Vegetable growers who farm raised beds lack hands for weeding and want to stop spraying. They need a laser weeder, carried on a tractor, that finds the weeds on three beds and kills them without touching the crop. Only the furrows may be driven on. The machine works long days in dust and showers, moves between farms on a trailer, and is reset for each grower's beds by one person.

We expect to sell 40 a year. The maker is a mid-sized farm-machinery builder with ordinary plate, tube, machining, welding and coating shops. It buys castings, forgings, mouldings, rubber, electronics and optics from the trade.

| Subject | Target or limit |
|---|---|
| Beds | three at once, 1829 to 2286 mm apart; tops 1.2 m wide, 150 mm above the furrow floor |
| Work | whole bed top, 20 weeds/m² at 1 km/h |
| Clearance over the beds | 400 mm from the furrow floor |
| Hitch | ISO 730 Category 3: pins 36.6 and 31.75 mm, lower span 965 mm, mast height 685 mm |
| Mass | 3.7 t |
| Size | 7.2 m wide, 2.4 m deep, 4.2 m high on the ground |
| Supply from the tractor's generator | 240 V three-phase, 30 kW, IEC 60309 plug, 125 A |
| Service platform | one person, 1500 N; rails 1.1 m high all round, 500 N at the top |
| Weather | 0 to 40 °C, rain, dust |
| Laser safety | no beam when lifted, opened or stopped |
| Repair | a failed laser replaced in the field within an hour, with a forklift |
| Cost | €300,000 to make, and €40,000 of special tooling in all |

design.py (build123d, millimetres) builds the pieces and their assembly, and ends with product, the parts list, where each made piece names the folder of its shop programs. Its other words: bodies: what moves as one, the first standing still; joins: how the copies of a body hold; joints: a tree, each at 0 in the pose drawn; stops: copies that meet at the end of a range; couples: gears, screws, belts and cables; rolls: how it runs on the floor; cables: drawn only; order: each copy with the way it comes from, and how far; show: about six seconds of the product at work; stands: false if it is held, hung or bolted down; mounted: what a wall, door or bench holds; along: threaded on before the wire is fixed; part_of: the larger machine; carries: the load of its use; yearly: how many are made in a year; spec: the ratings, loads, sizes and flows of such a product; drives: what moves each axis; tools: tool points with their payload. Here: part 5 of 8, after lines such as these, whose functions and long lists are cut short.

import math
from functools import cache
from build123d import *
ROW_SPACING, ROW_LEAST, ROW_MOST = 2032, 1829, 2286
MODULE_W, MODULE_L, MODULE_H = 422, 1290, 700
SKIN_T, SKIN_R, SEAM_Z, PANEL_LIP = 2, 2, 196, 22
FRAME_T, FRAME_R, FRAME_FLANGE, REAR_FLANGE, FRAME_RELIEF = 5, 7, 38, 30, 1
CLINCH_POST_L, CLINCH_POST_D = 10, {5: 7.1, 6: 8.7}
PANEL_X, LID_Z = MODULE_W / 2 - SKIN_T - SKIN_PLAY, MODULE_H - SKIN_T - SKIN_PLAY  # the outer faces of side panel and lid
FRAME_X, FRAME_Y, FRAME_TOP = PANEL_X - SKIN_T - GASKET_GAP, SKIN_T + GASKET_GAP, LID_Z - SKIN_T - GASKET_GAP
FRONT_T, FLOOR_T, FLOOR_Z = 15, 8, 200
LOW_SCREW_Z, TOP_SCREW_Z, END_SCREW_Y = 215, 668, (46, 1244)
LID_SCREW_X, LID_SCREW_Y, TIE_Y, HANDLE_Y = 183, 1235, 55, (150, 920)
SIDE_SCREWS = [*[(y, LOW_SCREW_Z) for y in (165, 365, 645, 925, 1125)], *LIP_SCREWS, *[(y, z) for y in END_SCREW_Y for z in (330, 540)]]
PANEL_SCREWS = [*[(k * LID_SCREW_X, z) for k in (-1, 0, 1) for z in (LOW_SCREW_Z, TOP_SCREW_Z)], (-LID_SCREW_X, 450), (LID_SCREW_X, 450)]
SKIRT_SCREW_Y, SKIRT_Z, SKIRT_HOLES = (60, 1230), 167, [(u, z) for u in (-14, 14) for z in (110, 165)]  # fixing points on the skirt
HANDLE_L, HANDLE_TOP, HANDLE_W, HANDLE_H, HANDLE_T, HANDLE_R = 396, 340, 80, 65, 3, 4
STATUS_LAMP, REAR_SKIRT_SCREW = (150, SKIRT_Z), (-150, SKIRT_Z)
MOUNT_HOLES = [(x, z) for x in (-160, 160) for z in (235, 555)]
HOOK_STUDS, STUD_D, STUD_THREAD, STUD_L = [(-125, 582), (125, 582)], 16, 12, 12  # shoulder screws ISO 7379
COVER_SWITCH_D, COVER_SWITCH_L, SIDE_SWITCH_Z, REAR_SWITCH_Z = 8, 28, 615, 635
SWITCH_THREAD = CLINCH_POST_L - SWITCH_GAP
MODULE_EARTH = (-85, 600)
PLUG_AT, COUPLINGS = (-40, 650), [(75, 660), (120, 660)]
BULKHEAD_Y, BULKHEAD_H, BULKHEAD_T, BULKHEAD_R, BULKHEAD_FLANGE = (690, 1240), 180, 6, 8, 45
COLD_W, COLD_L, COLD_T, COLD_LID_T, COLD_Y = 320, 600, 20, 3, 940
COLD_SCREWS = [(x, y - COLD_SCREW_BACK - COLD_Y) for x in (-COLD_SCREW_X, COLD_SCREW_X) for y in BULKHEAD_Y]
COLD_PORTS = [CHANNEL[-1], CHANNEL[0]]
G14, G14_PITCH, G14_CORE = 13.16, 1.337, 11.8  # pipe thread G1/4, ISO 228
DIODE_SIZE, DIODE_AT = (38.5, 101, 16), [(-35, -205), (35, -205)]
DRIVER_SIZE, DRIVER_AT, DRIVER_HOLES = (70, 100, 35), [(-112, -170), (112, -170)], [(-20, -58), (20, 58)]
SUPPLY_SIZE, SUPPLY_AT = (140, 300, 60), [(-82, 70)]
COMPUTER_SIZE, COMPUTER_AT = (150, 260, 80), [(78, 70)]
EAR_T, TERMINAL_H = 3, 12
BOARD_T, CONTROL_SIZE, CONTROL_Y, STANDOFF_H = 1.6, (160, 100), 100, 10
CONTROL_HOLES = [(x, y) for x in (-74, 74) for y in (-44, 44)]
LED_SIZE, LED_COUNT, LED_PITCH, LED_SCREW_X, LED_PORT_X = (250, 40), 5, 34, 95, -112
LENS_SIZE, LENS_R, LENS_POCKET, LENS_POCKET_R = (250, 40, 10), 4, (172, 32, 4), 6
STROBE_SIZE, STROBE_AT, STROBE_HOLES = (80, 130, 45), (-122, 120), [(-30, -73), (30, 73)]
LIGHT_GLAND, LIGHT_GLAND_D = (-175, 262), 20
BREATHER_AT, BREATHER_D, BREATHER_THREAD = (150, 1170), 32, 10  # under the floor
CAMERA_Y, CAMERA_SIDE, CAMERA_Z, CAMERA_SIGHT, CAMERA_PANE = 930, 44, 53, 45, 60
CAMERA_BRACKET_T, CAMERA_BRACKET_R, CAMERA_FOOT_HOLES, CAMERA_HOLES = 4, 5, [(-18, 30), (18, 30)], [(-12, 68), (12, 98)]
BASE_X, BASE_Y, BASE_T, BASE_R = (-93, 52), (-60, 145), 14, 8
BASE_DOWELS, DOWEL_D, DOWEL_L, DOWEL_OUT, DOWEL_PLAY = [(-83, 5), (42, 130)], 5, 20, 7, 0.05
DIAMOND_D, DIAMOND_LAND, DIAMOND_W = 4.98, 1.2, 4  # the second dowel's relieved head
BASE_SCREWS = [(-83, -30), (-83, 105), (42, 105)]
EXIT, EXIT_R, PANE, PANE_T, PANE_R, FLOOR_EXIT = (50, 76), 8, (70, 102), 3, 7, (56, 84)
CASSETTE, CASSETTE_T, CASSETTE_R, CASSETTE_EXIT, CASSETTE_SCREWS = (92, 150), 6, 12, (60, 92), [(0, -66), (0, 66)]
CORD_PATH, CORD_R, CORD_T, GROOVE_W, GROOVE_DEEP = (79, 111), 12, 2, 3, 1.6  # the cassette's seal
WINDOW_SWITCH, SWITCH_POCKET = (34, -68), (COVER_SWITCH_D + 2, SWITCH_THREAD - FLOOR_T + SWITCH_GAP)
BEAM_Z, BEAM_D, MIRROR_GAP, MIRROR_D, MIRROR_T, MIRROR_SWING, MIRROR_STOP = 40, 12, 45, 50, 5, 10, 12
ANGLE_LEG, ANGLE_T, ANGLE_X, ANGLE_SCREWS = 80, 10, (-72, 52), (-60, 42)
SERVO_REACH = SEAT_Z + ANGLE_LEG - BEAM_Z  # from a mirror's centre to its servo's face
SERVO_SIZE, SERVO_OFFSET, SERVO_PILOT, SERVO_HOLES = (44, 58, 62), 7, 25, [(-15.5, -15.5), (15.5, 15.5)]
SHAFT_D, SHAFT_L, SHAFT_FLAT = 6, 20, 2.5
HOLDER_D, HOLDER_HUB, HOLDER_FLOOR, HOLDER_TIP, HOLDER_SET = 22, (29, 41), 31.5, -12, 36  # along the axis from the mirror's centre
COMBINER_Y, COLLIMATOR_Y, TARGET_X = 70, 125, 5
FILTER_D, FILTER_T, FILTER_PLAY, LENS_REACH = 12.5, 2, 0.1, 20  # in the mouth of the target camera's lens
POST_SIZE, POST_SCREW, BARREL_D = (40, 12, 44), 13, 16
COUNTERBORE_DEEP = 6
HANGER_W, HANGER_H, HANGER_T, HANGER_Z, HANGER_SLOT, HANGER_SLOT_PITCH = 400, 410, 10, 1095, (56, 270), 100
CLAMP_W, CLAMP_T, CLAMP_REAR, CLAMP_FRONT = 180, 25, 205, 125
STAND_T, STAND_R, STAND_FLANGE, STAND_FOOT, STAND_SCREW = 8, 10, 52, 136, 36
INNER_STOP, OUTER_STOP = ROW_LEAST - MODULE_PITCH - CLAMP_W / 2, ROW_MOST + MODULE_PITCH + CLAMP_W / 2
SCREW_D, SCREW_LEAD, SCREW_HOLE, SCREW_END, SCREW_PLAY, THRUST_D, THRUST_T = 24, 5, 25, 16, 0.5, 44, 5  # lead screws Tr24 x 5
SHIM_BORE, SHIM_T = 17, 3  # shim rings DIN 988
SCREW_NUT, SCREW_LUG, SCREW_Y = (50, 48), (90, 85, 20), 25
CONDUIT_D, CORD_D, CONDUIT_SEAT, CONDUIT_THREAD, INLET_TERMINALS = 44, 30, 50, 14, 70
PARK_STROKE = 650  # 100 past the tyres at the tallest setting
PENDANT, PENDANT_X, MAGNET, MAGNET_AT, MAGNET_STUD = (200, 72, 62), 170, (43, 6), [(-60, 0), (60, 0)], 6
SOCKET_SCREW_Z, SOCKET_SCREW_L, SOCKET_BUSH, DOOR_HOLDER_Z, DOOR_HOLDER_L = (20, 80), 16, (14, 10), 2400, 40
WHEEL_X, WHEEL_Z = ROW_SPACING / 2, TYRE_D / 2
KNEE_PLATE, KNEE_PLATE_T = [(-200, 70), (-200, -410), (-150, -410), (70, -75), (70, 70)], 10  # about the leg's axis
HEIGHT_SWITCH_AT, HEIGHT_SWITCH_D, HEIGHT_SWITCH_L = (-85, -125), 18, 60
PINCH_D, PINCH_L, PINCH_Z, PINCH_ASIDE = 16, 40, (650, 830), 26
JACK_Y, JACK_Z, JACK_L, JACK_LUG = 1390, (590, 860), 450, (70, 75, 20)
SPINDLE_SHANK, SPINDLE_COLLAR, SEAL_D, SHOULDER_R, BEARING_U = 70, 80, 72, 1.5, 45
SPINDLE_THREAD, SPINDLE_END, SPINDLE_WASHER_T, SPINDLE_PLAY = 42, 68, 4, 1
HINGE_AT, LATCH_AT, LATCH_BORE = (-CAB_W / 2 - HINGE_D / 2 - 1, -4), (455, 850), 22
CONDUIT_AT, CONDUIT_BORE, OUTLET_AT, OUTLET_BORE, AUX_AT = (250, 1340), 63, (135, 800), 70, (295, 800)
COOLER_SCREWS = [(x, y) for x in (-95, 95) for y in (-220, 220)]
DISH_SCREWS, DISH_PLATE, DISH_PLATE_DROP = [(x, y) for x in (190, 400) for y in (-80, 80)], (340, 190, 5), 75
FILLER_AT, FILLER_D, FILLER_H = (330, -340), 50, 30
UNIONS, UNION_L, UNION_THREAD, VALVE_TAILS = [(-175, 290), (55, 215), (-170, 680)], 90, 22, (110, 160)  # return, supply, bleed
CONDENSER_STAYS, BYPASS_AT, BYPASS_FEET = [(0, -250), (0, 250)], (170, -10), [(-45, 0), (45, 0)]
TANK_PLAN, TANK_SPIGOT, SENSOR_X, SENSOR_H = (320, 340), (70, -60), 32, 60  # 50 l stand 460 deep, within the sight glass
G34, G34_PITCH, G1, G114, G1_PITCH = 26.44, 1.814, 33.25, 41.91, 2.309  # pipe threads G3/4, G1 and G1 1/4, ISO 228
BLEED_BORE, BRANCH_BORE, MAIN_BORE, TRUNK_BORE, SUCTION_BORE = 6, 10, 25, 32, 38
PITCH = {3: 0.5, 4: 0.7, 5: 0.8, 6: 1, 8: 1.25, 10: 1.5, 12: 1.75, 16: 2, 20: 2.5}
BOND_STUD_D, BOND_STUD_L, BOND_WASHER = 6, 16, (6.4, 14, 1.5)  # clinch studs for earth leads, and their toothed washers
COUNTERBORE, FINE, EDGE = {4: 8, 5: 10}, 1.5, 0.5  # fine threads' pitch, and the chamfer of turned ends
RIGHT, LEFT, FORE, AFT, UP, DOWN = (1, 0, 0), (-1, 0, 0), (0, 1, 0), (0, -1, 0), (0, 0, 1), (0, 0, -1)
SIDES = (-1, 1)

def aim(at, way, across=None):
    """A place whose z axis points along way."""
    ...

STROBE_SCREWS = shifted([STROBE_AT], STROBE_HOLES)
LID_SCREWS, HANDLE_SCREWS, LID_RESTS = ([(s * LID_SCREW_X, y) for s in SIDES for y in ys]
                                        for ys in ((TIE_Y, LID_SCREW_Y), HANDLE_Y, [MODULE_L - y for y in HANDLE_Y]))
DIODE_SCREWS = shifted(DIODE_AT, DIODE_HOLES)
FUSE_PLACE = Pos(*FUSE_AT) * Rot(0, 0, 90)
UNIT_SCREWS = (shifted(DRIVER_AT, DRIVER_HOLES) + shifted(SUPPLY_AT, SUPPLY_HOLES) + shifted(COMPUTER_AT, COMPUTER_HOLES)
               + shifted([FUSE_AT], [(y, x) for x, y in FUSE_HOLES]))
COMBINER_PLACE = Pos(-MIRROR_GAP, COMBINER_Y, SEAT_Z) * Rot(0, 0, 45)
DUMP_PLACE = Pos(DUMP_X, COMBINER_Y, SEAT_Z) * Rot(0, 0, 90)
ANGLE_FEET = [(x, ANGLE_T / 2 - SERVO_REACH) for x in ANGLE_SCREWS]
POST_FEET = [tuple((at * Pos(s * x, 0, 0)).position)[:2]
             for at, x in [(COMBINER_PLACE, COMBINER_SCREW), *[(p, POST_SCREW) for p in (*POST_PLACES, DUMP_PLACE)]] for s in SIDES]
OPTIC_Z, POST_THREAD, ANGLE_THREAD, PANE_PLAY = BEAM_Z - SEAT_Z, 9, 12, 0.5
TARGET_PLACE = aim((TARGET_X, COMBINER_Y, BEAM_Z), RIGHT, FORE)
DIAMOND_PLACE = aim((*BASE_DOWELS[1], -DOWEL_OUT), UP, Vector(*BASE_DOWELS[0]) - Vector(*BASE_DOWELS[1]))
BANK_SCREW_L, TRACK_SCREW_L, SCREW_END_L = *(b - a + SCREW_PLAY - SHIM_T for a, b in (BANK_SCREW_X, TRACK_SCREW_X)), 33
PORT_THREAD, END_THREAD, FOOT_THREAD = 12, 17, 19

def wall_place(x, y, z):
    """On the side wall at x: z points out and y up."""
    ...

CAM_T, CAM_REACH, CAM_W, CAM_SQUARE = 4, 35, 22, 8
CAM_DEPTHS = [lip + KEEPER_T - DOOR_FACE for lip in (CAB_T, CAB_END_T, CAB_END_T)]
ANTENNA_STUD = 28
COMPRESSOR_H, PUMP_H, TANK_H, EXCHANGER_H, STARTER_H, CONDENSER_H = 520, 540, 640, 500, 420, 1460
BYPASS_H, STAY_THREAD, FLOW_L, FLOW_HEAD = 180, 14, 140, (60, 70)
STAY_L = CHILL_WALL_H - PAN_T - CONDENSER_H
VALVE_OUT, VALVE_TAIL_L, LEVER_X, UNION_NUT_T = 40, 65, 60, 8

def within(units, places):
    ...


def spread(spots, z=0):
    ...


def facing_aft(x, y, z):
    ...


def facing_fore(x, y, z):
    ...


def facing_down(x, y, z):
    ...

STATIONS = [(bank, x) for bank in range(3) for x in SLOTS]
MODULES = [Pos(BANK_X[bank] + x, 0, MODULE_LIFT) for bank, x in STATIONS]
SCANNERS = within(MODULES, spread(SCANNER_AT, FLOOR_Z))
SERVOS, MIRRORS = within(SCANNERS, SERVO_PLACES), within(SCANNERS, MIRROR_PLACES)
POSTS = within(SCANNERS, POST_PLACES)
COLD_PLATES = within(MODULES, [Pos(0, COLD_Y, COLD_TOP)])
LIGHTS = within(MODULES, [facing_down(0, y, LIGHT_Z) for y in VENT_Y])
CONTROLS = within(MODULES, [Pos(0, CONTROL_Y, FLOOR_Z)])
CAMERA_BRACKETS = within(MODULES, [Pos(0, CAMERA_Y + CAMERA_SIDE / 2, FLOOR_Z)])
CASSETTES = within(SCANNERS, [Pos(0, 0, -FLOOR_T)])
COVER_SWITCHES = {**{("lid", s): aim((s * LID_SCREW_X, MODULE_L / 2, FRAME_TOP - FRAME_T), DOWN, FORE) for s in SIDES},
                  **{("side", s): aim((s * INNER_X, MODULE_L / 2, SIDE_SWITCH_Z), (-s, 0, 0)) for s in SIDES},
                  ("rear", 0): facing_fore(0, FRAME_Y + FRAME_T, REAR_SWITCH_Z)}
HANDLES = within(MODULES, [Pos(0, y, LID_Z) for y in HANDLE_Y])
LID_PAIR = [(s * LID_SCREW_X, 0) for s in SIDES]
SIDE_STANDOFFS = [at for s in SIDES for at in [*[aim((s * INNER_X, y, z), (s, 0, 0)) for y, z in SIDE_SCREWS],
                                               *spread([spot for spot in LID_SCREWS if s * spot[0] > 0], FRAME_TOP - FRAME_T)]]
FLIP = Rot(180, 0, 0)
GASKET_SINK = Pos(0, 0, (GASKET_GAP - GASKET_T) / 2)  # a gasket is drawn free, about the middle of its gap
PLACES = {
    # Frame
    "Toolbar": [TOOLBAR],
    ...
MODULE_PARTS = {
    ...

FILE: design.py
    "Rear frame": within(MODULES, [Pos(0, FRAME_Y, 0)]),
    "Front plate": within(MODULES, [Pos(0, MODULE_L - FRONT_T, 0)]),
    "Bulkhead": within(MODULES, [Pos(0, y, FLOOR_Z) for y in BULKHEAD_Y]),
    "Side standoff": within(MODULES, SIDE_STANDOFFS),
    "Lifting standoff": within(MODULES, spread(HANDLE_SCREWS, FRAME_TOP - FRAME_T)),
    "Blind standoff": within(MODULES, spread(LID_RESTS, FRAME_TOP - FRAME_T)),
    "Rear standoff": within(MODULES, [facing_aft(x, FRAME_Y + FRAME_T, z) for x, z in PANEL_SCREWS]),
    "Skirt screw": within(MODULES, [*[aim((s * FRAME_X, y, SKIRT_Z), (s, 0, 0)) for s in SIDES for y in SKIRT_SCREW_Y],
                                    facing_aft(REAR_SKIRT_SCREW[0], FRAME_Y, SKIRT_Z)]),
    "Lid": MODULES,
    "Side panel": within(MODULES, [Pos(s * (PANEL_X - SKIN_T / 2), 0, 0) for s in SIDES]),
    "Side gasket": within(MODULES, [wall_place(s * FRAME_X, MODULE_L / 2, 0) * GASKET_SINK for s in SIDES]),
    "Lid gasket": within(MODULES, [Pos(0, 0, FRAME_TOP) * GASKET_SINK]),
    "Rear gasket": within(MODULES, [facing_aft(0, FRAME_Y, 0) * GASKET_SINK]),
    "Cover switch": within(MODULES, COVER_SWITCHES.values()),
    "Window switch": within(SCANNERS, [Pos(*WINDOW_SWITCH, 0)]),
    "Hook stud": within(MODULES, [facing_fore(x, MODULE_L, z) for x, z in HOOK_STUDS]),
    "Skin screw": within(MODULES, [*[aim((s * (PANEL_X + SKIN_T * (z == TOP_SCREW_Z)), y, z), (s, 0, 0)) for s in SIDES for y, z in SIDE_SCREWS],
                                   *[Pos(x, LID_SCREW_Y, LID_Z) for x, _ in LID_PAIR]]),
    "Rear panel": MODULES,
    "Rear panel screw": within(MODULES, [facing_aft(x, 0, z) for x, z in PANEL_SCREWS]),
    "Handle": HANDLES,
    "Handle strap": HANDLES,
    "Handle screw": within(HANDLES, spread(LID_PAIR, HANDLE_T)),
    "Tie screw": within(MODULES, [Pos(x, TIE_Y, LID_Z + HANDLE_T) for x, _ in LID_PAIR]),
    "Module bolt": within(MODULES, [facing_fore(x, MODULE_L + HANGER_T, z) for x, z in MOUNT_HOLES]),
    "Module plug": within(MODULES, [facing_fore(PLUG_AT[0], MODULE_L, PLUG_AT[1])]),
    "Module earth screw": within(MODULES, [facing_aft(MODULE_EARTH[0], MODULE_L - FRONT_T, MODULE_EARTH[1])]),
    "Coupling": within(MODULES, [facing_fore(x, MODULE_L, z) for x, z in COUPLINGS]),
    "Status lamp": within(MODULES, [facing_aft(STATUS_LAMP[0], FRAME_Y, STATUS_LAMP[1])]),
    "Light gland": within(MODULES, [Pos(*LIGHT_GLAND, FLOOR_Z)]),
    "Breather": within(MODULES, [facing_down(*BREATHER_AT, FLOOR_Z - FLOOR_T)]),
    "Strobe driver": within(MODULES, [Pos(*STROBE_AT, FLOOR_Z)]),
    "Strobe screw": within(MODULES, spread(STROBE_SCREWS, FLOOR_Z + EAR_T)),
    "Light sink": within(LIGHTS, [FLIP]),
    "Light board": LIGHTS,
    "Light cover": within(LIGHTS, [Pos(0, 0, BOARD_T)]),
    "Light screw": within(LIGHTS, [Pos(s * LED_SCREW_X, 0, BOARD_T + LENS_SIZE[2]) for s in SIDES]),
    "Standoff": within(CONTROLS, spread(CONTROL_HOLES)),
    "Control board": within(CONTROLS, [Pos(0, 0, STANDOFF_H)]),
    "Board screw": within(CONTROLS, spread(CONTROL_HOLES, STANDOFF_H + BOARD_T)),
    "Camera window": within(MODULES, [Pos(0, CAMERA_Y, FLOOR_Z - FLOOR_T)]),
    "Prediction camera": within(MODULES, [Pos(0, CAMERA_Y, FLOOR_Z)]),
    "Camera bracket": CAMERA_BRACKETS,
    "Camera screw": within(CAMERA_BRACKETS, [facing_fore(x, CAMERA_BRACKET_T, z) for x, z in CAMERA_HOLES]),
    "Bracket screw": within(CAMERA_BRACKETS, spread(CAMERA_FOOT_HOLES, CAMERA_BRACKET_T)),
    "Cold plate": within(COLD_PLATES, [Pos(0, 0, -COLD_T)]),
    "Cold plate lid": within(COLD_PLATES, [Pos(0, 0, -COLD_T)]),
    "Cold plate screw": within(COLD_PLATES, spread(COLD_SCREWS)),
    "Cold plate tail": within(COLD_PLATES, spread(COLD_PORTS)),
    "Diode laser": within(COLD_PLATES, spread(DIODE_AT)),
    "Diode screw": within(COLD_PLATES, spread(DIODE_SCREWS, 2)),
    "Laser driver": within(COLD_PLATES, spread(DRIVER_AT)),
    "Module supply": within(COLD_PLATES, spread(SUPPLY_AT)),
    "Computer": within(COLD_PLATES, spread(COMPUTER_AT)),
    "Fuse block": within(COLD_PLATES, [FUSE_PLACE]),
    "Unit screw": within(COLD_PLATES, spread(UNIT_SCREWS, EAR_T)),
    "Scanner screw": within(SCANNERS, spread(BASE_SCREWS, BASE_T)),
    "Window cassette": CASSETTES,
    "Window seal": within(CASSETTES, [Pos(0, 0, -GROOVE_DEEP)]),
    "Cassette screw": within(CASSETTES, [facing_down(x, y, -CASSETTE_T) for x, y in CASSETTE_SCREWS]),
}

SCANNER_PARTS = {
    "Scanner base": SCANNERS,
    "Scanner window": within(CASSETTES, [Pos(0, 0, PANE_T - CASSETTE_T)]),
    "Base dowel": within(SCANNERS, spread(BASE_DOWELS[:1], -DOWEL_OUT)),
    "Diamond pin": within(SCANNERS, [DIAMOND_PLACE]),
    "Beam dump": within(SCANNERS, [DUMP_PLACE]),
    "Servo bracket": SCANNERS,
    "Servo bracket screw": within(SCANNERS, [facing_down(x, y, COUNTERBORE_DEEP) for x, y in ANGLE_FEET]),
    "Servo case": SERVOS,
    "Servo rotor": within(MIRRORS, [Pos(0, 0, SERVO_REACH) * FLIP]),
    "Servo screw": within(SERVOS, spread(SERVO_HOLES, ANGLE_T)),
    "Mirror holder": MIRRORS,
    "Mirror": within(MIRRORS, [aim((0, 0, 0), RIGHT)]),
    "Holder set screw": within(MIRRORS, [aim((SHAFT_FLAT + 8, 0, HOLDER_SET), RIGHT)]),
    "Combiner frame": within(SCANNERS, [COMBINER_PLACE]),
    "Combiner": within(SCANNERS, [COMBINER_PLACE * facing_aft(0, 0, OPTIC_Z)]),
    "Optic post": POSTS,
    "Post screw": within(SCANNERS, [facing_down(x, y, COUNTERBORE_DEEP) for x, y in POST_FEET]),
    "Post set screw": within(POSTS, [Pos(0, 0, OPTIC_Z + BARREL_D / 2 - 0.02 + 8)]),
    "Collimator": within(SCANNERS, [facing_fore(-MIRROR_GAP, COLLIMATOR_Y, BEAM_Z)]),
    "Target camera": within(SCANNERS, [TARGET_PLACE]),
    "Camera filter": within(SCANNERS, [TARGET_PLACE * Pos(0, 0, -LENS_REACH) * FLIP]),
}
PLACES |= MODULE_PARTS | SCANNER_PARTS


# ---------------------------------------------------------------- Pieces

S355, S235, DC01, BRASS, PA6 = "structural steel S355", "mild steel S235", "steel DC01", "brass CW617N", "PA6"
AL5052, AL6061, AL6063 = "aluminium 5052-H32", "aluminium 6061-T6", "aluminium 6063-T6"
FRAME_RED, WHITE, BLACK_PAINT, BLACK_ANODISED = "#6e2622 paint", "#eef0f2 paint", "#1e1e20 paint", "black anodised aluminium"
ZINC, BARE, BLACK, GREY, BLUE = "zinc steel", "aluminium", "black plastic", "grey plastic", "#1478b4 plastic"
SERVO_UNIT = "brushless direct-drive servo motor with driver, 20 bit encoder and end stops, 24 V 30 W"
PARK_UNIT = f"weld-on parking jack 80 x 80, 20 kN, {PARK_STROKE} travel, with self-locking screw and crank"
STOP_UNIT = "emergency stop button in sealed surface box, 2 NC, 24 V 3 A"
PENDANT_UNIT = "cab pendant with emergency stop (2 NC), laser key and reset button, 24 V 3 A"
FILLER_UNIT = "filler neck M50 with strainer and vented cap"
FAN_UNIT = "axial fan 630 with external-rotor motor and finger guard to ISO 13857, 240 V 750 W"
WHEEL_UNIT = "implement wheel 15 x 7, six holes on 152.4, with bar-lug tyre 27 x 8.50-15"
BEARING_UNIT = "taper roller bearing 32012"
HINGE_UNIT, LATCH_UNIT = "weld-on lift-off hinge 16 x 60", "quarter-turn latch with L handle and detent"
EDGE_LATCH_UNIT = "quarter-turn latch with slotted insert and detent"
INLET_UNIT, OUTLET_UNIT = "inlet IEC 60309, 240 V 125 A, IP67, with flange gasket", "angled socket with plug IEC 60309, 240 V 32 A"
COOLER_UNIT = "enclosure air conditioner 240 V 350 W"
VALVE_UNIT, BLEED_UNIT = f"ball valve G1 with two {MAIN_BORE} mm push-lock hose tails", f"bleed valve G3/4 with {BLEED_BORE} mm hose tail"


def made(folder, material, finish, **more):
    return {"folder": folder, "material": material, "finish": finish, **more}


def unit(name, finish, material, grams, threads=()):
    return {"bought": name, "finish": finish, "material": material, "grams": grams, **({"threads": threads} if threads else {})}


def thread(outside, d, pitch, start, end):
    return {"male": outside, "d": d, "pitch": pitch, "from": start, "to": end}


def male(d, pitch, length):
    return [thread(True, d, pitch, (0, 0, 0), (0, 0, -length))]


def female(d, pitch, length):
    return [thread(False, d, pitch, (0, 0, 0), (0, 0, length))]


def blind(spots, d, mouth, floor):
    return [thread(False, d, PITCH[d], (x, y, mouth), (x, y, floor)) for x, y in spots]


def lead_screw(length, grams):
    threads = [thread(True, SCREW_D, SCREW_LEAD, (0, 0, -30), (0, 0, 30 - length)),
               thread(True, SCREW_END, PITCH[SCREW_END], (0, 0, -length), (0, 0, -length - SCREW_END_L))]
    return unit(f"lead screw Tr24 x 5 x {length:.0f} with collar, hexagon and M16 end", ZINC, "steel C45", grams, threads)


def cam_thread(depth):
    return blind([(0, 0)], 6, 0.2 - depth - CAM_T, 16 - depth - CAM_T)


def union_threads(outside, socket, pitch):
    return [*male(outside, G1_PITCH, UNION_THREAD), thread(False, socket, pitch, (0, 0, UNION_L), (0, 0, UNION_L - 16))]


SCREW_NUT_UNIT = unit("square weld-on nut Tr24 x 5, 50 x 48", FRAME_RED, S355, 790,
                      [thread(False, SCREW_D, SCREW_LEAD, (0, 0, -SCREW_NUT[1] / 2), (0, 0, SCREW_NUT[1] / 2))])
GLAND_UNIT = unit("cable gland M16 x 1.5 for leads of 5 to 8, IP68", BLACK, PA6, 8, male(16, 1.5, 8))
CONDUIT_GLAND_UNIT = unit("conduit gland M63 x 1.5 for conduit 44, with cord grip 27 to 35 and sealing washer, IP67", "steel", "stainless steel 304", 900,
                          male(CONDUIT_BORE, 1.5, CONDUIT_THREAD))
CONDUIT_NUT_UNIT = unit("lock nut M63 x 1.5", "steel", "stainless steel 304", 90, female(CONDUIT_BORE, 1.5, 8))
SWITCH_UNIT = unit("all-metal inductive safety switch M8 x 1 with lock nut, range 3 on aluminium as on steel, two channels, 24 V 0.5 W",
                   "steel", "stainless steel 304", 18, male(COVER_SWITCH_D, 1, SWITCH_THREAD))
SENSOR_PORT = [thread(False, G14, G14_PITCH, (SENSOR_X, 0, h), (SENSOR_X, 0, h - PORT_THREAD)) for h in (COMPRESSOR_H, EXCHANGER_H)]

# Screws and plain nuts are set with medium thread-locker, pipe threads with sealant; earth points are bared and take a ring lug.
# The lugs, and the worm-drive clips that hold the hoses inside the chiller, are not drawn
PIECES = {
    "Toolbar": made("toolbar", S355, FRAME_RED),
    "Toolbar cap": made("toolbar_cap", S355, FRAME_RED),
    "Tower side": made("tower_side", S355, FRAME_RED),
    "Lower lug": made("lower_lug", S355, FRAME_RED),

    "Top lug": made("top_lug", S355, FRAME_RED),
    "Tower web": made("tower_web", S355, FRAME_RED),
    "Hitch tie": made("hitch_tie", S355, FRAME_RED),
    "Clevis spacer": made("clevis_spacer", S355, FRAME_RED),
    "Parking jack": unit(PARK_UNIT, FRAME_RED, S235, 12700),
    "Parking leg": unit(PARK_UNIT, ZINC, S235, 10000),
    "Screw lug": made("screw_lug", S355, FRAME_RED),
    "Manifold shelf": made("manifold_shelf", S355, FRAME_RED),
    "Rear beam": made("rear_beam", S355, FRAME_RED),
    "Walk beam": made("walk_beam", S355, FRAME_RED),
    "Walk end beam": made("walk_end_beam", S355, FRAME_RED),
    "Walk cross beam": made("walk_cross_beam", S355, FRAME_RED),
    "Right beam": made("right_beam", S355, FRAME_RED),
    "Front beam": made("front_beam", S355, FRAME_RED),
    "Left beam": made("left_beam", S355, FRAME_RED),
    "Cross beam": made("cross_beam", S355, FRAME_RED),
    "Deck plate": made("deck_plate", S355, FRAME_RED),
    "Rail socket": made("rail_socket", S355, FRAME_RED),
    "Inlet bracket": made("inlet_bracket", S235, FRAME_RED),
    "Inlet hood": made("inlet_hood", S235, FRAME_RED),
    "Inlet floor": made("inlet_floor", S235, FRAME_RED),
    "Inlet standoff": {"bought": f"STANDOFF M5x{CLINCH_POST_L}"},
    "Inlet gasket": made("inlet_gasket", "foam", "dark grey foam"),
    "Inlet cover": made("inlet_cover", S235, FRAME_RED),
    "Inlet cover screw": {"bought": "ISO7380 M5x12"},
    "Inlet gland": CONDUIT_GLAND_UNIT,
    "Inlet gland nut": CONDUIT_NUT_UNIT,
    "Conduit stay": made("conduit_stay", S235, FRAME_RED),
    "Bond stud": {"bought": f"STUD M{BOND_STUD_D}x{BOND_STUD_L}"},
    "Bond washer": unit("toothed contact washer 6.4 x 14 x 1.5", ZINC, "spring steel", 1.4),
    "Bond nut": {"bought": f"ISO4032 M{BOND_STUD_D}"},
    "Left stand": made("left_stand", S235, FRAME_RED),
    "Right stand": made("right_stand", S235, FRAME_RED),
    "Lower pin": made("lower_pin", "alloy steel 42CrMo4", ZINC),
    "Top pin": made("top_pin", "alloy steel 42CrMo4", ZINC),
    "Linchpin": unit("linchpin 11 x 50 with spring clip, DIN 11023", ZINC, S235, 60),
    "Inlet flange": unit(INLET_UNIT, "white plastic", PA6, 1200),
    "Inlet shroud": unit(INLET_UNIT, BLUE, PA6, 600),
    "Inlet screw": {"bought": "ISO4762 M6x40"},
    "Stop box": unit(STOP_UNIT, "yellow plastic", PA6, 140),
    "Stop button": unit(STOP_UNIT, "red plastic", PA6, 30),
    "Emission lamp": unit("sealed surface LED signal lamp with flying lead, 24 V 2 W", "red plastic", PA6, 110),
    "Stop box screw": {"bought": "ISO4762 M5x12"},
    "Cab pendant": unit(PENDANT_UNIT, "yellow plastic", PA6, 580, blind(MAGNET_AT, 4, 0, MAGNET_STUD + 2)),
    "Cab stop button": unit(PENDANT_UNIT, "red plastic", PA6, 30),
    "Pendant magnet": unit("neodymium pot magnet 43 x 6, 100 N, with M4 stud", "blackened steel", S235, 35, male(4, 0.7, MAGNET_STUD)),
    "Rear tread": made("rear_tread", AL5052, BARE),
    "Side tread": made("side_tread", AL5052, BARE),
    "Tread screw": {"bought": "ISO7380 M6x12"},
    "Frame earth screw": {"bought": "ISO7380 M6x10"},
    "Rope post": made("rope_post", S355, FRAME_RED),
    "Door holder": unit("magnetic door holder 30 x 40, 150 N, with M8 stud", BLACK, S235, 140, male(8, 1.25, 10)),
    "Rear hoop": made("rear_hoop", S355, FRAME_RED),
    "Side hoop": made("side_hoop", S355, FRAME_RED),
    "Rear rung": made("rear_rung", S355, FRAME_RED),
    "Side rung": made("side_rung", S355, FRAME_RED),
    "Rope eye": made("rope_eye", S355, FRAME_RED),
    "Left coupler": unit("half of a fence coupler for two tubes of 32, centres 148", FRAME_RED, S235, 160),
    "Right coupler": unit("half of a fence coupler for two tubes of 32, centres 103", FRAME_RED, S235, 120),
    "Front coupler": unit("half of a fence coupler for two tubes of 32, centres 118", FRAME_RED, S235, 130),
    "Coupler bolt": {"bought": "ISO4017 M8x35"},
    "Coupler nut": {"bought": "ISO7040 M8"},
    "Rail pin": unit("lock pin 8 x 52 with spring clip", ZINC, S235, 30),
    "Socket bush": unit("weld-in threaded bush M8, 14 x 10", "steel", S235, 8, female(8, 1.25, SOCKET_BUSH[1])),
    "Socket screw": {"bought": f"ISO4017 M8x{SOCKET_SCREW_L}"},
    "Left tray": made("left_tray", S235, FRAME_RED),
    "Right tray": made("right_tray", S235, FRAME_RED),
    "Tray screw": {"bought": "ISO7380 M8x16"},
    "Manifold": made("manifold", AL6061, BLACK_ANODISED),
    "Manifold screw": {"bought": "ISO4762 M8x20"},
    "Branch tail": unit("push-lock hose tail G1/4 x 10", "brass", BRASS, 30, male(G14, G14_PITCH, 10)),
    "Main tail": unit(f"push-lock hose tail G3/4 x {MAIN_BORE}", "brass", BRASS, 130, male(G34, G34_PITCH, 14)),
    "Gallery plug": unit("hexagon plug G3/4", "brass", BRASS, 110, male(G34, G34_PITCH, 14)),
    "Carrier beam": made("carrier_beam", S355, FRAME_RED),
    "Hanger": made("hanger", S355, FRAME_RED),
    "Upper bank clamp": made("bank_clamp", S355, FRAME_RED),
    "Lower bank clamp": made("bank_clamp", S355, FRAME_RED),
    "Clamp bolt": unit("hexagon bolt DIN 931 M16 x 260, class 8.8", ZINC, "bolt steel 23MnB4", 445, [thread(True, 16, 2, (0, 0, -203), (0, 0, -260))]),
    "Clamp nut": {"bought": "ISO7040 M16"},
    "Tie channel": made("tie_channel", AL5052, WHITE),
    "Bank screw": lead_screw(BANK_SCREW_L, 2450),
    "Track screw": lead_screw(TRACK_SCREW_L, 1600),
    "Bank nut": SCREW_NUT_UNIT,
    "Track nut": SCREW_NUT_UNIT,
    "Thrust shim": unit(f"pack of shim rings DIN 988, {SHIM_BORE} x {SCREW_D}, about {SHIM_T} thick, chosen at assembly", "steel", "stainless steel 304", 5),
    "Thrust washer": unit("bronze thrust washer 16.5 x 44 x 5", "brass", "phosphor bronze", 57),
    "Thrust nut": {"bought": "ISO7040 M16"},
    "Leg clamp": made("leg_clamp", S355, FRAME_RED),
    "Leg sleeve": made("leg_sleeve", S355, FRAME_RED),
    "Pinch screw": {"bought": f"ISO4017 M{PINCH_D}x{PINCH_L}"},
    "Pinch nut": {"bought": f"ISO4035 M{PINCH_D}"},
    "Leg": made("leg", S355, FRAME_RED),
    "Pin flag": made("pin_flag", S355, ZINC),
    "Height pin": made("height_pin", S355, ZINC),
    "Flag bolt": {"bought": "ISO4017 M8x16"},
    "Jack lug": made("jack_lug", S355, FRAME_RED),
    "Jack screw": {"bought": f"ROD M20x{JACK_L}"},
    "Jack nut": {"bought": "ISO4032 M20"},
    "Knee": made("knee", S355, FRAME_RED),
    "Knee cap": made("knee_cap", S355, FRAME_RED),
    "Knee plate": made("knee_plate", S355, FRAME_RED),
    "Height switch": unit("ultrasonic safety height switch M18, 24 V 1 W", "steel", "stainless steel 304", 70, male(HEIGHT_SWITCH_D, 1, KNEE_PLATE_T)),
    "Wheel arm": made("wheel_arm", S355, FRAME_RED),
    "Arm bush": made("arm_bush", S355, FRAME_RED),
    "Arm cap": made("arm_cap", S355, FRAME_RED),
    "Spindle": made("spindle", S355, FRAME_RED, threads=[thread(True, SPINDLE_THREAD, 1.5, (0, 0, SPINDLE_END), (0, 0, BEARING_U + 2))]),
    "Hub": made("hub", S355, FRAME_RED),
    "Bearing cone": unit(BEARING_UNIT, "steel", "bearing steel 100Cr6", 420),
    "Bearing cup": unit(BEARING_UNIT, "steel", "bearing steel 100Cr6", 170),
    "Hub seal": unit("radial shaft seal 72 x 95 x 10, NBR", "black rubber", "rubber NBR", 50),
    "Encoder ring": unit("magnetic pole ring 117 x 133 x 10", "blackened steel", S235, 200),
    "Encoder head": unit("magnetic speed sensor 24 V 1 W", BLACK, PA6, 120),
    "Encoder screw": {"bought": "ISO4762 M5x12"},
    "Spindle washer": unit("hardened axle washer 42.5 x 72 x 4", "steel", "steel C45", 83),
    "Spindle nut": unit("self-locking axle nut M42 x 1.5", ZINC, S235, 200, female(SPINDLE_THREAD, 1.5, 15)),
    "Hub cap": made("hub_cap", S235, ZINC),
    "Hub cap screw": {"bought": "ISO4762 M5x12"},
    "Rim": unit(WHEEL_UNIT, "light grey paint", S235, 9500),
    "Tyre": unit(WHEEL_UNIT, "black rubber", "rubber NR", 13500),
    "Wheel bolt": {"bought": "ISO4017 M12x20"},
    "Scraper frame": made("scraper_frame", S235, FRAME_RED),
    "Scraper blade": made("scraper_blade", S235, FRAME_RED),
    "Scraper bolt": {"bought": "ISO4017 M10x90"},
    "Pad": unit("anti-vibration mount 70 x 20 with neck 26, 45 Shore A", "black rubber", "rubber NR", 85),
    "Rebound pad": unit("rebound ring 45 x 16.5, 45 Shore A", "black rubber", "rubber NR", 25),
    "Pad sleeve": unit("flanged spacer sleeve 16 x 43 for M10", ZINC, S235, 83),
    "Weld nut": unit("weld nut DIN 929 M10", "steel", S235, 10, female(10, 1.5, 8)),
    "Deck bolt": {"bought": "ISO4017 M10x70"},
    "Cabinet shell": made("cabinet_shell", DC01, WHITE),
    "Cabinet floor": made("cabinet_floor", S235, WHITE),
    "Floor bar": made("floor_bar", S355, WHITE),
    "Conduit clip": made("conduit_clip", S235, WHITE),
    "Cabinet roof": made("cabinet_roof", S235, WHITE),
    "Eye strap": made("eye_strap", S235, WHITE),
    "Cabinet eye": unit("lifting eye bolt DIN 580 M16", ZINC, "steel C45", 280, male(16, 2, 27)),
    "Cabinet eye nut": {"bought": "ISO4032 M16"},
    "Door": made("door", DC01, WHITE),
    "Door stile": made("door_stile", S235, WHITE),
    "Door rail": made("door_rail", S235, WHITE),
    "Door seal": unit("very soft polyurethane foam door seal 10 x 4.8, self-adhesive", "dark grey foam", "foam", 60),
    "Hinge pin half": unit(HINGE_UNIT, WHITE, S235, 60),
    "Hinge eye half": unit(HINGE_UNIT, WHITE, S235, 50),
    "Lift stop": made("lift_stop", S235, WHITE),
    "Lift stop screw": {"bought": "ISO4762 M5x20"},
    "Latch housing": unit(LATCH_UNIT, BLACK, "zinc", 90, male(LATCH_BORE, 1.5, CAM_DEPTHS[0] - 2)),
    "Latch handle": unit(LATCH_UNIT, BLACK, "zinc", 220, cam_thread(CAM_DEPTHS[0])),
    "Edge latch housing": unit(EDGE_LATCH_UNIT, "steel", "zinc", 50, male(LATCH_BORE, 1.5, CAM_DEPTHS[1] - 2)),
    "Edge latch insert": unit(EDGE_LATCH_UNIT, "steel", "zinc", 30, cam_thread(CAM_DEPTHS[1])),
    "Latch nut": unit("lock nut M22 x 1.5", ZINC, S235, 10, female(LATCH_BORE, 1.5, 5)),
    "Latch cam": made("latch_cam", S235, ZINC),
    "Side keeper": made("side_keeper", S235, WHITE),
    "Top keeper": made("top_keeper", S235, WHITE),
    "Bottom keeper": made("bottom_keeper", S235, WHITE),
    "Cam screw": {"bought": "ISO7380 M6x12"},
    "Door boss": made("panel_boss", S235, WHITE),
    "Door earth bolt": {"bought": "ISO4017 M8x16"},
    "Panel boss": made("panel_boss", S235, WHITE),
    "Mounting panel": made("mounting_panel", "galvanised steel DX51D", ZINC),
    "Panel bolt": {"bought": "ISO4017 M8x12"},
    "Main breaker": unit("moulded-case circuit breaker with residual-current trip, 3 poles, 240 V 100 A", "dark grey plastic", PA6, 2200),
    "Contactor": unit("safety contactor, 3 poles, 240 V 115 A, electronic coil 240 V 280 VA, fail-safe control input 24 V 15 mA", GREY, PA6, 3500),
    "Din rail": unit("top-hat rail 35 x 7.5 x 760", ZINC, DC01, 260),
    "Switchgear screw": {"bought": "ISO7380 M5x10"},
    "Switchgear nut": {"bought": "CLINCH M5"},
    "Safety relay": unit("two-channel safety relay 24 V 6 A with rail clip", "yellow plastic", PA6, 350),
    "Control fuses": unit("electronic fuse module, 6 channels, 24 V 4 A each, with rail clip", GREY, PA6, 200),
    "Control supply": unit("power supply 240 V to 24 V 20 A with rail clip", BARE, "aluminium 6061-T6", 1600),
    "Network switch": unit("Ethernet switch, 16 ports, 24 V 20 W with rail clip", BLACK, "aluminium 6061-T6", 1400),
    "Main computer": unit("real-time computer with two encoder counter inputs, 24 V 40 W, with rail clip", "dark grey paint", "aluminium 6061-T6", 1500),
    "Router": unit("cellular router and GNSS receiver 24 V 15 W with rail clip", BARE, "aluminium 6061-T6", 900),
    "Dish supply": unit("current-limited power supply and Ethernet injector, 240 V to 56 V 3 A, with rail clip", BARE, "aluminium 6061-T6", 800),
    "Chiller breaker": unit("circuit breaker, 3 poles, 240 V 32 A with rail clip", "white plastic", PA6, 380),
    "Branch breaker": unit("circuit breaker, 3 poles, 240 V 16 A with rail clip", "white plastic", PA6, 380),
    "Busbar": unit("insulated three-phase comb busbar 25 mm2, 240 V 100 A", "white plastic", "copper", 420),
    "Terminal strip": unit("terminal strip, 60 ways, 240 V 41 A with earth terminals and rail clip", GREY, PA6, 2200),
    "Connector": unit("heavy-duty hybrid connector size 16B, 240 V 35 A, mated", BLACK, "aluminium 6061-T6", 750),
    "Connector screw": {"bought": "ISO4762 M4x10"},
    "Connector nut": {"bought": "CLINCH M4"},
    "Signal plug": unit("sealed angled signal connector 24 V 4 A, mated", BLUE, PA6, 120),
    "Outlet": unit(OUTLET_UNIT, BLUE, PA6, 900),
    "Outlet ring": unit(OUTLET_UNIT, "white plastic", PA6, 120),
    "Outlet plug": unit(OUTLET_UNIT, BLUE, PA6, 600),
    "Outlet screw": {"bought": "ISO4762 M5x16"},
    "Shell nut": {"bought": "CLINCH M5"},
    "Earth screw": {"bought": "ISO7380 M6x16"},
    "Earth nut": {"bought": "CLINCH M6"},
    "Conduit gland": CONDUIT_GLAND_UNIT,
    "Conduit nut": CONDUIT_NUT_UNIT,
    "Wall grommet": unit("rubber grommet 16 x 2", "black rubber", "rubber EPDM", 3),
    "Wall gland": GLAND_UNIT,
    "Wall gland nut": unit("lock nut M16 x 1.5", BLACK, PA6, 2, female(16, 1.5, 5)),
    "Cable boot": unit("cable gland M16 x 1.5 with bend guard, for leads of 5 to 8, IP68", BLACK, PA6, 14, male(16, 1.5, 8)),
    "Cable boot nut": unit("lock nut M16 x 1.5", BLACK, PA6, 2, female(16, 1.5, 5)),
    "Floor gland": GLAND_UNIT,
    "Cooler": unit(COOLER_UNIT, "steel", "stainless steel 304", 24000, blind(COOLER_SCREWS, 6, 0, 14)),
    "Cooler filter": unit(COOLER_UNIT, "dark grey paint", "aluminium 6061-T6", 300),
    "Cooler screw": {"bought": "ISO7380 M6x12"},
    "Dish plate": made("dish_plate", AL5052, WHITE),
    "Dish plate screw": {"bought": "ISO7380 M5x10"},
    "Dish arm": made("dish_arm", AL5052, WHITE),
    "Dish": unit("flat satellite terminal 594 x 383, 56 V 100 W", "white plastic", "ASA", 2900, blind(DISH_SCREWS, 6, 0, 14)),
    "Dish screw": {"bought": "ISO7380 M6x12"},
    "Mast socket": made("rail_socket", S355, WHITE),
    "Mast": made("mast", S235, ZINC),
    "Antenna arm": made("antenna_arm", S235, BLACK_PAINT),
    "Mast clamp": unit("weld-on clamp collar 32 with lever", BLACK_PAINT, S235, 290),
    "GNSS antenna": unit("GNSS antenna 5 V with M16 stud", "white plastic", "ASA", 650, male(16, 2, ANTENNA_STUD)),
    "Cellular antenna": unit("cellular antenna with M16 stud", BLACK, "ASA", 250, male(16, 2, ANTENNA_STUD)),
    "Antenna nut": {"bought": "ISO4032 M16"},
    "Chiller base": made("chiller_base", S235, WHITE),
    "Chiller end": made("chiller_end", DC01, WHITE),
    "Chiller front": made("chiller_front", DC01, WHITE),
    "Service hatch": made("service_hatch", DC01, WHITE),
    "Hatch screw": {"bought": "ISO7380 M5x10"},
    "Hatch nut": {"bought": "CLINCH M5"},
    "Filler neck": unit(FILLER_UNIT, BLACK, PA6, 90, male(FILLER_D, 1.5, 14)),
    "Filler cap": unit(FILLER_UNIT, BLUE, PA6, 40),
    "Filler nut": unit("lock nut M50 x 1.5", BLACK, PA6, 12, female(FILLER_D, 1.5, 8)),
    "Chiller wall": made("chiller_wall", DC01, WHITE),
    "Pocket pull": unit("snap-in pocket pull for a cut-out 100 x 26 in 2 mm sheet", "white plastic", "ASA", 14),
    "Chiller roof": made("chiller_roof", S235, WHITE),
    "Roof rim": made("roof_rim", DC01, WHITE),
    "Casing link": made("casing_link", S235, WHITE),
    "Link bolt": {"bought": "ISO4017 M8x16"},
    "Wall screw": {"bought": "ISO7380 M5x10"},
    "Wall nut": {"bought": "CLINCH M5"},
    "Casing screw": {"bought": "ISO7380 M5x10"},
    "Chiller panel": made("chiller_panel", DC01, WHITE),
    "Chiller panel screw": {"bought": "ISO7380 M5x10"},
    "Chiller panel nut": {"bought": "CLINCH M5"},
    "Upper grille": made("upper_grille", DC01, BLACK_PAINT),
    "Lower grille": made("lower_grille", DC01, BLACK_PAINT),
    "Grille screw": {"bought": "ISO7380 M5x10"},
    "Grille nut": {"bought": "CLINCH M5"},
    "Chiller eye": unit("lifting eye bolt DIN 580 M10", ZINC, "steel C45", 110, male(10, 1.5, 17)),
    "Chiller eye nut": {"bought": "ISO4032 M10"},
    "Roof grommet": unit("rubber grommet 16 x 4", "black rubber", "rubber EPDM", 3),
    "Fan ring": made("fan_ring", DC01, BLACK_PAINT),
    "Fan motor": unit(FAN_UNIT, BLACK_PAINT, S235, 11900),
    "Fan rotor": unit(FAN_UNIT, BLACK, "aluminium 6061-T6", 7000),
    "Fan screw": {"bought": "ISO7380 M6x16"},
    "Fan nut": {"bought": "ISO7040 M6"},
    "Chiller earth screw": {"bought": "ISO7380 M6x10"},
    "Compressor": unit("scroll compressor 240 V 5500 W with thermal protector", BLACK_PAINT, S235, 62000, SENSOR_PORT[:1]),
    "Compressor pad": unit("compressor mount 40 x 25 with neck 19, 40 Shore A", "black rubber", "rubber EPDM", 34),
    "Compressor rebound pad": unit("rebound ring 30 x 9, 40 Shore A", "black rubber", "rubber EPDM", 6),
    "Compressor sleeve": unit("flanged spacer sleeve 12 x 39 for M8", ZINC, S235, 30),
    "Compressor bolt": {"bought": "ISO4017 M8x50"},
    "Pump": unit("multistage glycol pump 240 V 1100 W, 100 l/min at 2.5 bar, with 4 bar relief valve, suction 38 and delivery 32",
                 "steel", "stainless steel 304", 27000),
    "Tank": unit("glycol tank with level switch, filled with 50 l", "white plastic", "HDPE", 57000),
    "Plate exchanger": unit("brazed plate evaporator 16 kW with expansion valve, 0.4 bar at 100 l/min, spigots 32", "copper", "stainless steel 304", 16000, SENSOR_PORT[1:]),
    "Chiller controller": unit("chiller controller with temperature control and motor starters 240 V 32 A", "light grey paint", DC01, 11000),
    "Condenser": unit("finned condenser coil 22 kW with air collar", "dark grey paint", "aluminium 6061-T6", 42000,
                      blind(CONDENSER_STAYS, 8, CONDENSER_H, CONDENSER_H - STAY_THREAD - 2)),
    "Condenser stay": unit("hexagon spacer M8 x 38, male and female", ZINC, S235, 70,
                           male(8, 1.25, STAY_THREAD) + blind([(0, 0)], 8, STAY_L, STAY_L - STAY_THREAD)),
    "Stay screw": {"bought": "ISO7380 M8x16"},
    "Bypass valve": unit("modulating hot-gas bypass valve 24 V 10 W on its foot", "brass", BRASS, 1500),
    "Pressure switch": unit("refrigerant high and low pressure switch G1/4, 24 V 1 A", "brass", BRASS, 120, male(G14, G14_PITCH, 10)),
    "Temperature probe": unit("Pt100 temperature probe G1/4", "steel", "stainless steel 316", 70, male(G14, G14_PITCH, 10)),
    "Flow switch": unit("flow switch G1 1/4 with 32 mm hose tail, two contacts that open under 60 l/min, 24 V 1 A", "brass", BRASS, 1100,
                        female(G114, G1_PITCH, 12)),
    "Chiller unit screw": {"bought": "ISO4762 M8x16"},
    "Union": unit("bulkhead union G1 1/4 to G1, with 32 mm hose tail", "steel", "stainless steel 316", 1150, union_threads(G114, G1, G1_PITCH)),
    "Bleed union": unit("bulkhead union G1 to G3/4, with 6 mm hose tail", "steel", "stainless steel 316", 1100, union_threads(G1, G34, G34_PITCH)),
    "Union nut": unit("lock nut G1 1/4", "steel", "stainless steel 316", 50, female(G114, G1_PITCH, UNION_NUT_T)),
    "Bleed union nut": unit("lock nut G1", "steel", "stainless steel 316", 40, female(G1, G1_PITCH, UNION_NUT_T)),
    "Coolant valve": unit(VALVE_UNIT, "brass", BRASS, 1500, male(G1, G1_PITCH, 14)),
    "Coolant lever": unit(VALVE_UNIT, "orange paint", S235, 60),
    "Bleed valve": unit(BLEED_UNIT, "brass", BRASS, 1000, male(G34, G34_PITCH, 14)),
    "Bleed lever": unit(BLEED_UNIT, "orange paint", S235, 60),
    "Chiller gland": unit("cable gland M25 x 1.5", BLACK, PA6, 20, male(25, 1.5, 10)),
    "Chiller gland nut": unit("lock nut M25 x 1.5", BLACK, PA6, 4, female(25, 1.5, 6)),
    "Sight glass": unit("coolant level gauge 300 with two 6 mm hose tails", "light grey plastic", "PC", 120),
    "Low sight glass": unit("coolant level gauge 150 with two 6 mm hose tails", "light grey plastic", "PC", 60),
    "Sight glass screw": {"bought": "ISO7380 M5x10"},
    "Sight glass nut": {"bought": "CLINCH M5"},
    "Buffer": unit("rubber buffer 50 x 27.5 with M10 insert", "black rubber", "rubber NR", 90, blind([(0, 0)], 10, 0, -16)),
    "Buffer washer": unit("wide washer 10.5 x 50 x 3", ZINC, S235, 44),
    "Buffer bolt": {"bought": "ISO4017 M10x30"},
    "Floor": made("floor", AL5052, WHITE),
    "Side frame": made("side_frame", AL5052, WHITE),
    "Rear frame": made("rear_frame", AL5052, WHITE),
    "Front plate": made("front_plate", AL5052, WHITE),
    "Bulkhead": made("bulkhead", AL5052, WHITE),
    "Side standoff": {"bought": f"STANDOFF M5x{CLINCH_POST_L}"},
    "Lifting standoff": {"bought": f"STANDOFF M6x{CLINCH_POST_L}"},
    "Blind standoff": unit(f"blind self-clinching standoff M6 x {CLINCH_POST_L}", ZINC, S235, 3),
    "Rear standoff": {"bought": f"STANDOFF M5x{CLINCH_POST_L}"},
    "Skirt screw": {"bought": "ISO7380 M5x10"},
    "Lid": made("lid", AL5052, WHITE),
    "Side panel": made("side_panel", AL5052, WHITE),
    "Side gasket": made("side_gasket", "foam", "dark grey foam"),
    "Lid gasket": made("lid_gasket", "foam", "dark grey foam"),
    "Rear gasket": made("rear_gasket", "foam", "dark grey foam"),
    "Cover switch": SWITCH_UNIT,
    "Window switch": SWITCH_UNIT,
    "Hook stud": unit("shoulder screw ISO 7379 16 x 12, M12", "steel", "stainless steel 304", 70, male(STUD_THREAD, 1.75, 18)),
    "Skin screw": {"bought": "ISO7380 M5x10"},
    "Rear panel": made("rear_panel", AL5052, WHITE),
    "Rear panel screw": {"bought": "ISO7380 M5x10"},
    "Handle": made("handle", AL5052, WHITE),
    "Handle strap": made("handle_strap", AL5052, WHITE),
    "Handle screw": {"bought": "ISO7380 M6x12"},
    "Tie screw": {"bought": "ISO7380 M5x12"},
    "Module bolt": {"bought": "ISO4017 M10x25"},
    "Module earth screw": {"bought": "ISO7380 M5x10"},
    "Module plug": unit("keyed hybrid connector M25, 240 V 16 A, interlock pairs and Ethernet, mated", BLACK, "aluminium 6061-T6", 260, male(25, 1.5, FRONT_T)),
    "Coupling": unit("dry-break bulkhead coupling M16 for 10 mm hose, mated", "brass", BRASS, 130, male(16, 1.5, FRONT_T)),
    "Status lamp": unit("LED indicator M12, 24 V 0.5 W", BLACK, PA6, 12, male(12, 1, FRAME_T)),
    "Light gland": unit("cable gland M20 x 1.5 with five-hole insert", BLACK, PA6, 14, male(LIGHT_GLAND_D, 1.5, 8)),
    "Breather": unit("screw-in membrane vent M32 x 1.5 with sealing ring, 16 l/min of air at 12 mbar, IP68", BLACK, PA6, 20,
                     male(BREATHER_D, FINE, BREATHER_THREAD)),
    "Strobe driver": unit("four-channel LED strobe controller with three camera trigger outputs, 48 V 60 W, constant-current pulses of 20 A", BLACK, "aluminium 6061-T6", 600),
    "Strobe screw": {"bought": "ISO4762 M4x10"},
    "Light sink": made("light_sink", AL6063, BARE),
    "Light board": made("light_board", "FR4", "white plastic"),
    "Light cover": made("light_cover", "PC", "clear"),
    "Light screw": {"bought": "ISO4762 M4x60"},
    "Standoff": unit("hexagon standoff M3 x 10, male and female", "brass", BRASS, 2, male(3, 0.5, 6) + blind([(0, 0)], 3, STANDOFF_H, STANDOFF_H - 7)),
    "Control board": made("control_board", "FR4", "green plastic"),
    "Board screw": {"bought": "ISO4762 M3x6"},
    "Camera window": unit("coated glass window 60 x 3", "clear", "glass", 21),
    "Prediction camera": unit("GigE camera 12 MP with lens, laser-blocking filter and inertial sensor, 12 V 5 W", BLACK, "aluminium 6061-T6", 380,
                              [thread(False, 4, 0.7, (x, CAMERA_SIDE / 2, z), (x, CAMERA_SIDE / 2 - 8, z)) for x, z in CAMERA_HOLES]),
    "Camera bracket": made("camera_bracket", AL5052, BLACK_ANODISED),
    "Camera screw": {"bought": "ISO4762 M4x10"},
    "Bracket screw": {"bought": "ISO4762 M5x12"},
    "Cold plate": made("cold_plate", AL6061, BARE),
    "Cold plate lid": made("cold_plate_lid", "aluminium 3003 brazing sheet", BARE),
    "Cold plate screw": {"bought": "ISO4762 M6x30"},
    "Cold plate tail": unit("push-lock hose tail G1/4 x 10", "steel", "stainless steel 316", 30, male(G14, G14_PITCH, 10)),
    "Diode laser": unit("fibre-coupled diode laser, 240 W of light, 27 V 19 A, with thermistor", "gold", "copper", 330),
    "Diode screw": {"bought": "ISO4762 M3x8"},
    "Laser driver": unit("laser current driver 48 V in, 20 A out, with interlock and thermistor inputs", "blue paint", "aluminium 6061-T6", 450),
    "Module supply": unit("conduction-cooled power supply 240 V to 48 V 35 A and 24 V 10 A", BARE, "aluminium 6061-T6", 3400),
    "Computer": unit("conduction-cooled computer with two graphics processors, 48 V 250 W", "dark grey paint", "aluminium 6061-T6", 4200),
    "Fuse block": unit("blade fuse block 58 V, four ways: 15 A, 15 A, 7.5 A and 2 A", BLACK, PA6, 130),
    "Unit screw": {"bought": "ISO4762 M4x10"},
    "Scanner screw": {"bought": "ISO4762 M6x25"},
    "Window cassette": made("window_cassette", AL6061, BLACK_ANODISED),
    "Window seal": unit("square-section seal ring 112 x 2, 40 Shore A", "black rubber", "rubber EPDM", 2),
    "Cassette screw": {"bought": "ISO4762 M4x12"},
    "Base dowel": {"bought": f"ISO2338 {DOWEL_D}x{DOWEL_L}"},
    "Diamond pin": unit(f"diamond locating pin {DOWEL_D} m6 x {DOWEL_L}, head {DIAMOND_D} x {DOWEL_OUT}", "steel", "stainless steel 304", 2.8),
    "Beam dump": made("beam_dump", AL6061, BLACK_PAINT),
    "Scanner base": made("scanner_base", AL6061, BLACK_ANODISED),
    "Scanner window": unit("coated silica window 70 x 102 x 3", "clear", "glass", 47),
    "Servo bracket": made("servo_bracket", AL6061, BARE),
    "Servo bracket screw": {"bought": "ISO4762 M5x16"},
    "Servo case": unit(SERVO_UNIT, "dark grey paint", "aluminium 6061-T6", 380, blind(SERVO_HOLES, 4, 0, -9)),
    "Servo rotor": unit(SERVO_UNIT, "steel", "steel C45", 90),
    "Servo screw": {"bought": "ISO4762 M4x16"},
    "Mirror holder": made("mirror_holder", AL6061, BARE),
    "Mirror": unit("dielectric laser mirror 50 x 5", "gold", "glass", 22),
    "Holder set screw": {"bought": "ISO4026 M4x8"},
    "Combiner frame": made("combiner_frame", AL6061, BARE),
    "Combiner": unit("dichroic beam combiner 36 x 2", "clear", "glass", 5),
    "Optic post": made("optic_post", AL6061, BARE),
    "Post screw": {"bought": "ISO4762 M4x14"},
    "Post set screw": {"bought": "ISO4026 M4x8"},
    "Collimator": unit("focusable fibre collimator 16 mm, f 27, 300 W", "steel", "stainless steel 304", 90),
    "Target camera": unit("board camera with 16 mm lens barrel, 5 V 2 W", BLACK, "aluminium 6061-T6", 60),
    "Camera filter": unit("laser-blocking filter 12.5 x 2, clear to 700 nm, optical density 6 at the laser's wavelength", "clear", "glass", 0.6),
}


# ---------------------------------------------------------------- Bodies and joints

def copies(name, index=0, units=1):
    """The copies of a piece that belong to one of so many like units."""
    each = len(PLACES[name]) // units
    return [f"{name}-{index * each + k + 1}" for k in range(each)]


def gathered(names, index=0, units=1):
    return [copy for name in names for copy in copies(name, index, units)]


def place_of(copy):
    name, _, number = copy.rpartition("-")
    return PLACES[name][int(number) - 1]


def point(place, x=0, y=0, z=0):
    return [round(v, 3) for v in (place * Pos(x, y, z)).position]


def axis_of(place):
    return [round(v, 5) for v in Plane(place).z_dir]


N_MODULES, N_SCANNERS, N_MIRRORS = len(MODULES), len(SCANNERS), len(MIRRORS)
BANKS, TRACKS, WHEELS = ["left bank", "frame", "right bank"], ["left track", "right track"], ["left wheel", "right wheel"]
CATCHES = {"handle": ("Latch handle-1", "Latch housing-1"), "top latch": ("Edge latch insert-1", "Edge latch housing-1"),
           "bottom latch": ("Edge latch insert-2", "Edge latch housing-2")}
COCKS = {"return valve": ("Coolant lever-1", "Coolant valve-1"), "supply valve": ("Coolant lever-2", "Coolant valve-2"),
         "bleed valve": ("Bleed lever-1", "Bleed valve-1")}
LEG_PARTS = ["Leg clamp", "Leg sleeve", "Leg", "Pin flag", "Height pin", "Flag bolt", "Jack lug", "Jack screw", "Jack nut", "Knee", "Knee cap",
             "Wheel arm", "Arm bush", "Arm cap", "Spindle", "Bearing cone", "Spindle washer", "Spindle nut", "Encoder head", "Encoder screw",
             "Scraper frame", "Scraper blade", "Scraper bolt", "Knee plate", "Height switch", "Pinch screw", "Pinch nut", "Track nut"]
TURNING = ["Servo rotor", "Mirror holder", "Mirror", "Holder set screw"]
AIMS = [f"scanner {k // 2 + 1} {'tilt' if k % 2 == 0 else 'pan'}" for k in range(N_MIRRORS)]
SETTERS = dict(zip([f"{name} screw" for name in BANKS[::2] + TRACKS], BANKS[::2] + TRACKS))  # each lead screw, and what it sets
SETTER_SCREWS, SETTER_NUTS = gathered(["Bank screw", "Track screw"]), gathered(["Bank nut", "Track nut"])
PARKING = ["left parking leg", "right parking leg"]


def bank_copies(bank):
    carrier = gathered(["Carrier beam", "Hanger", "Upper bank clamp", "Lower bank clamp", "Tie channel"], bank, 3)
    fixed = [name for name in MODULE_PARTS | SCANNER_PARTS if name not in TURNING]
    modules = [copy for m, (b, _) in enumerate(STATIONS) if b == bank for copy in gathered(fixed, m, N_MODULES)]
    return carrier + gathered(["Clamp bolt", "Clamp nut"], bank, 4) + modules


BODIES = {
    "frame": ["Toolbar-1"],
    **{BANKS[bank]: bank_copies(bank) + copies("Bank nut", bank // 2, 2) for bank in (0, 2)},
    **{name: [SETTER_SCREWS[k], *gathered(["Thrust shim", "Thrust washer", "Thrust nut"], k, 4)] for k, name in enumerate(SETTERS)},
    **{name: copies("Parking leg", k, 2) for k, name in enumerate(PARKING)},
    **{name: gathered(LEG_PARTS, k, 2) + gathered(["Clamp bolt", "Clamp nut"], 6 + k, 8) for k, name in enumerate(TRACKS)},
    **{name: gathered(["Hub", "Bearing cup", "Hub seal", "Encoder ring", "Hub cap", "Hub cap screw", "Rim", "Tyre", "Wheel bolt"], k, 2)
       for k, name in enumerate(WHEELS)},
    "door": gathered(["Door", "Door stile", "Door rail", "Door seal", "Door boss", "Door earth bolt", "Hinge eye half", "Latch housing",
                      "Edge latch housing", "Latch nut"]),
    **{name: [spindle, *gathered(["Latch cam", "Cam screw"], k, 3)] for k, (name, (spindle, _)) in enumerate(CATCHES.items())},
    **{name: [lever] for name, (lever, _) in COCKS.items()},
    "fan": ["Fan rotor-1"],
    **{name: gathered(TURNING, k, N_MIRRORS) for k, name in enumerate(AIMS)},
}

BANK_IN, BANK_OUT = ROW_LEAST - ROW_SPACING, ROW_MOST - ROW_SPACING
TRACK_IN, TRACK_OUT = BANK_IN / 2, INNER_STOP - STAND_T - CLAMP_W / 2 - WHEEL_X
SCREW_RATIO = -SCREW_LEAD / 360  # mm outward for a degree of a lead screw
SETTER_TRAVEL = [(BANK_IN, BANK_OUT)] * 2 + [(TRACK_IN, TRACK_OUT)] * 2
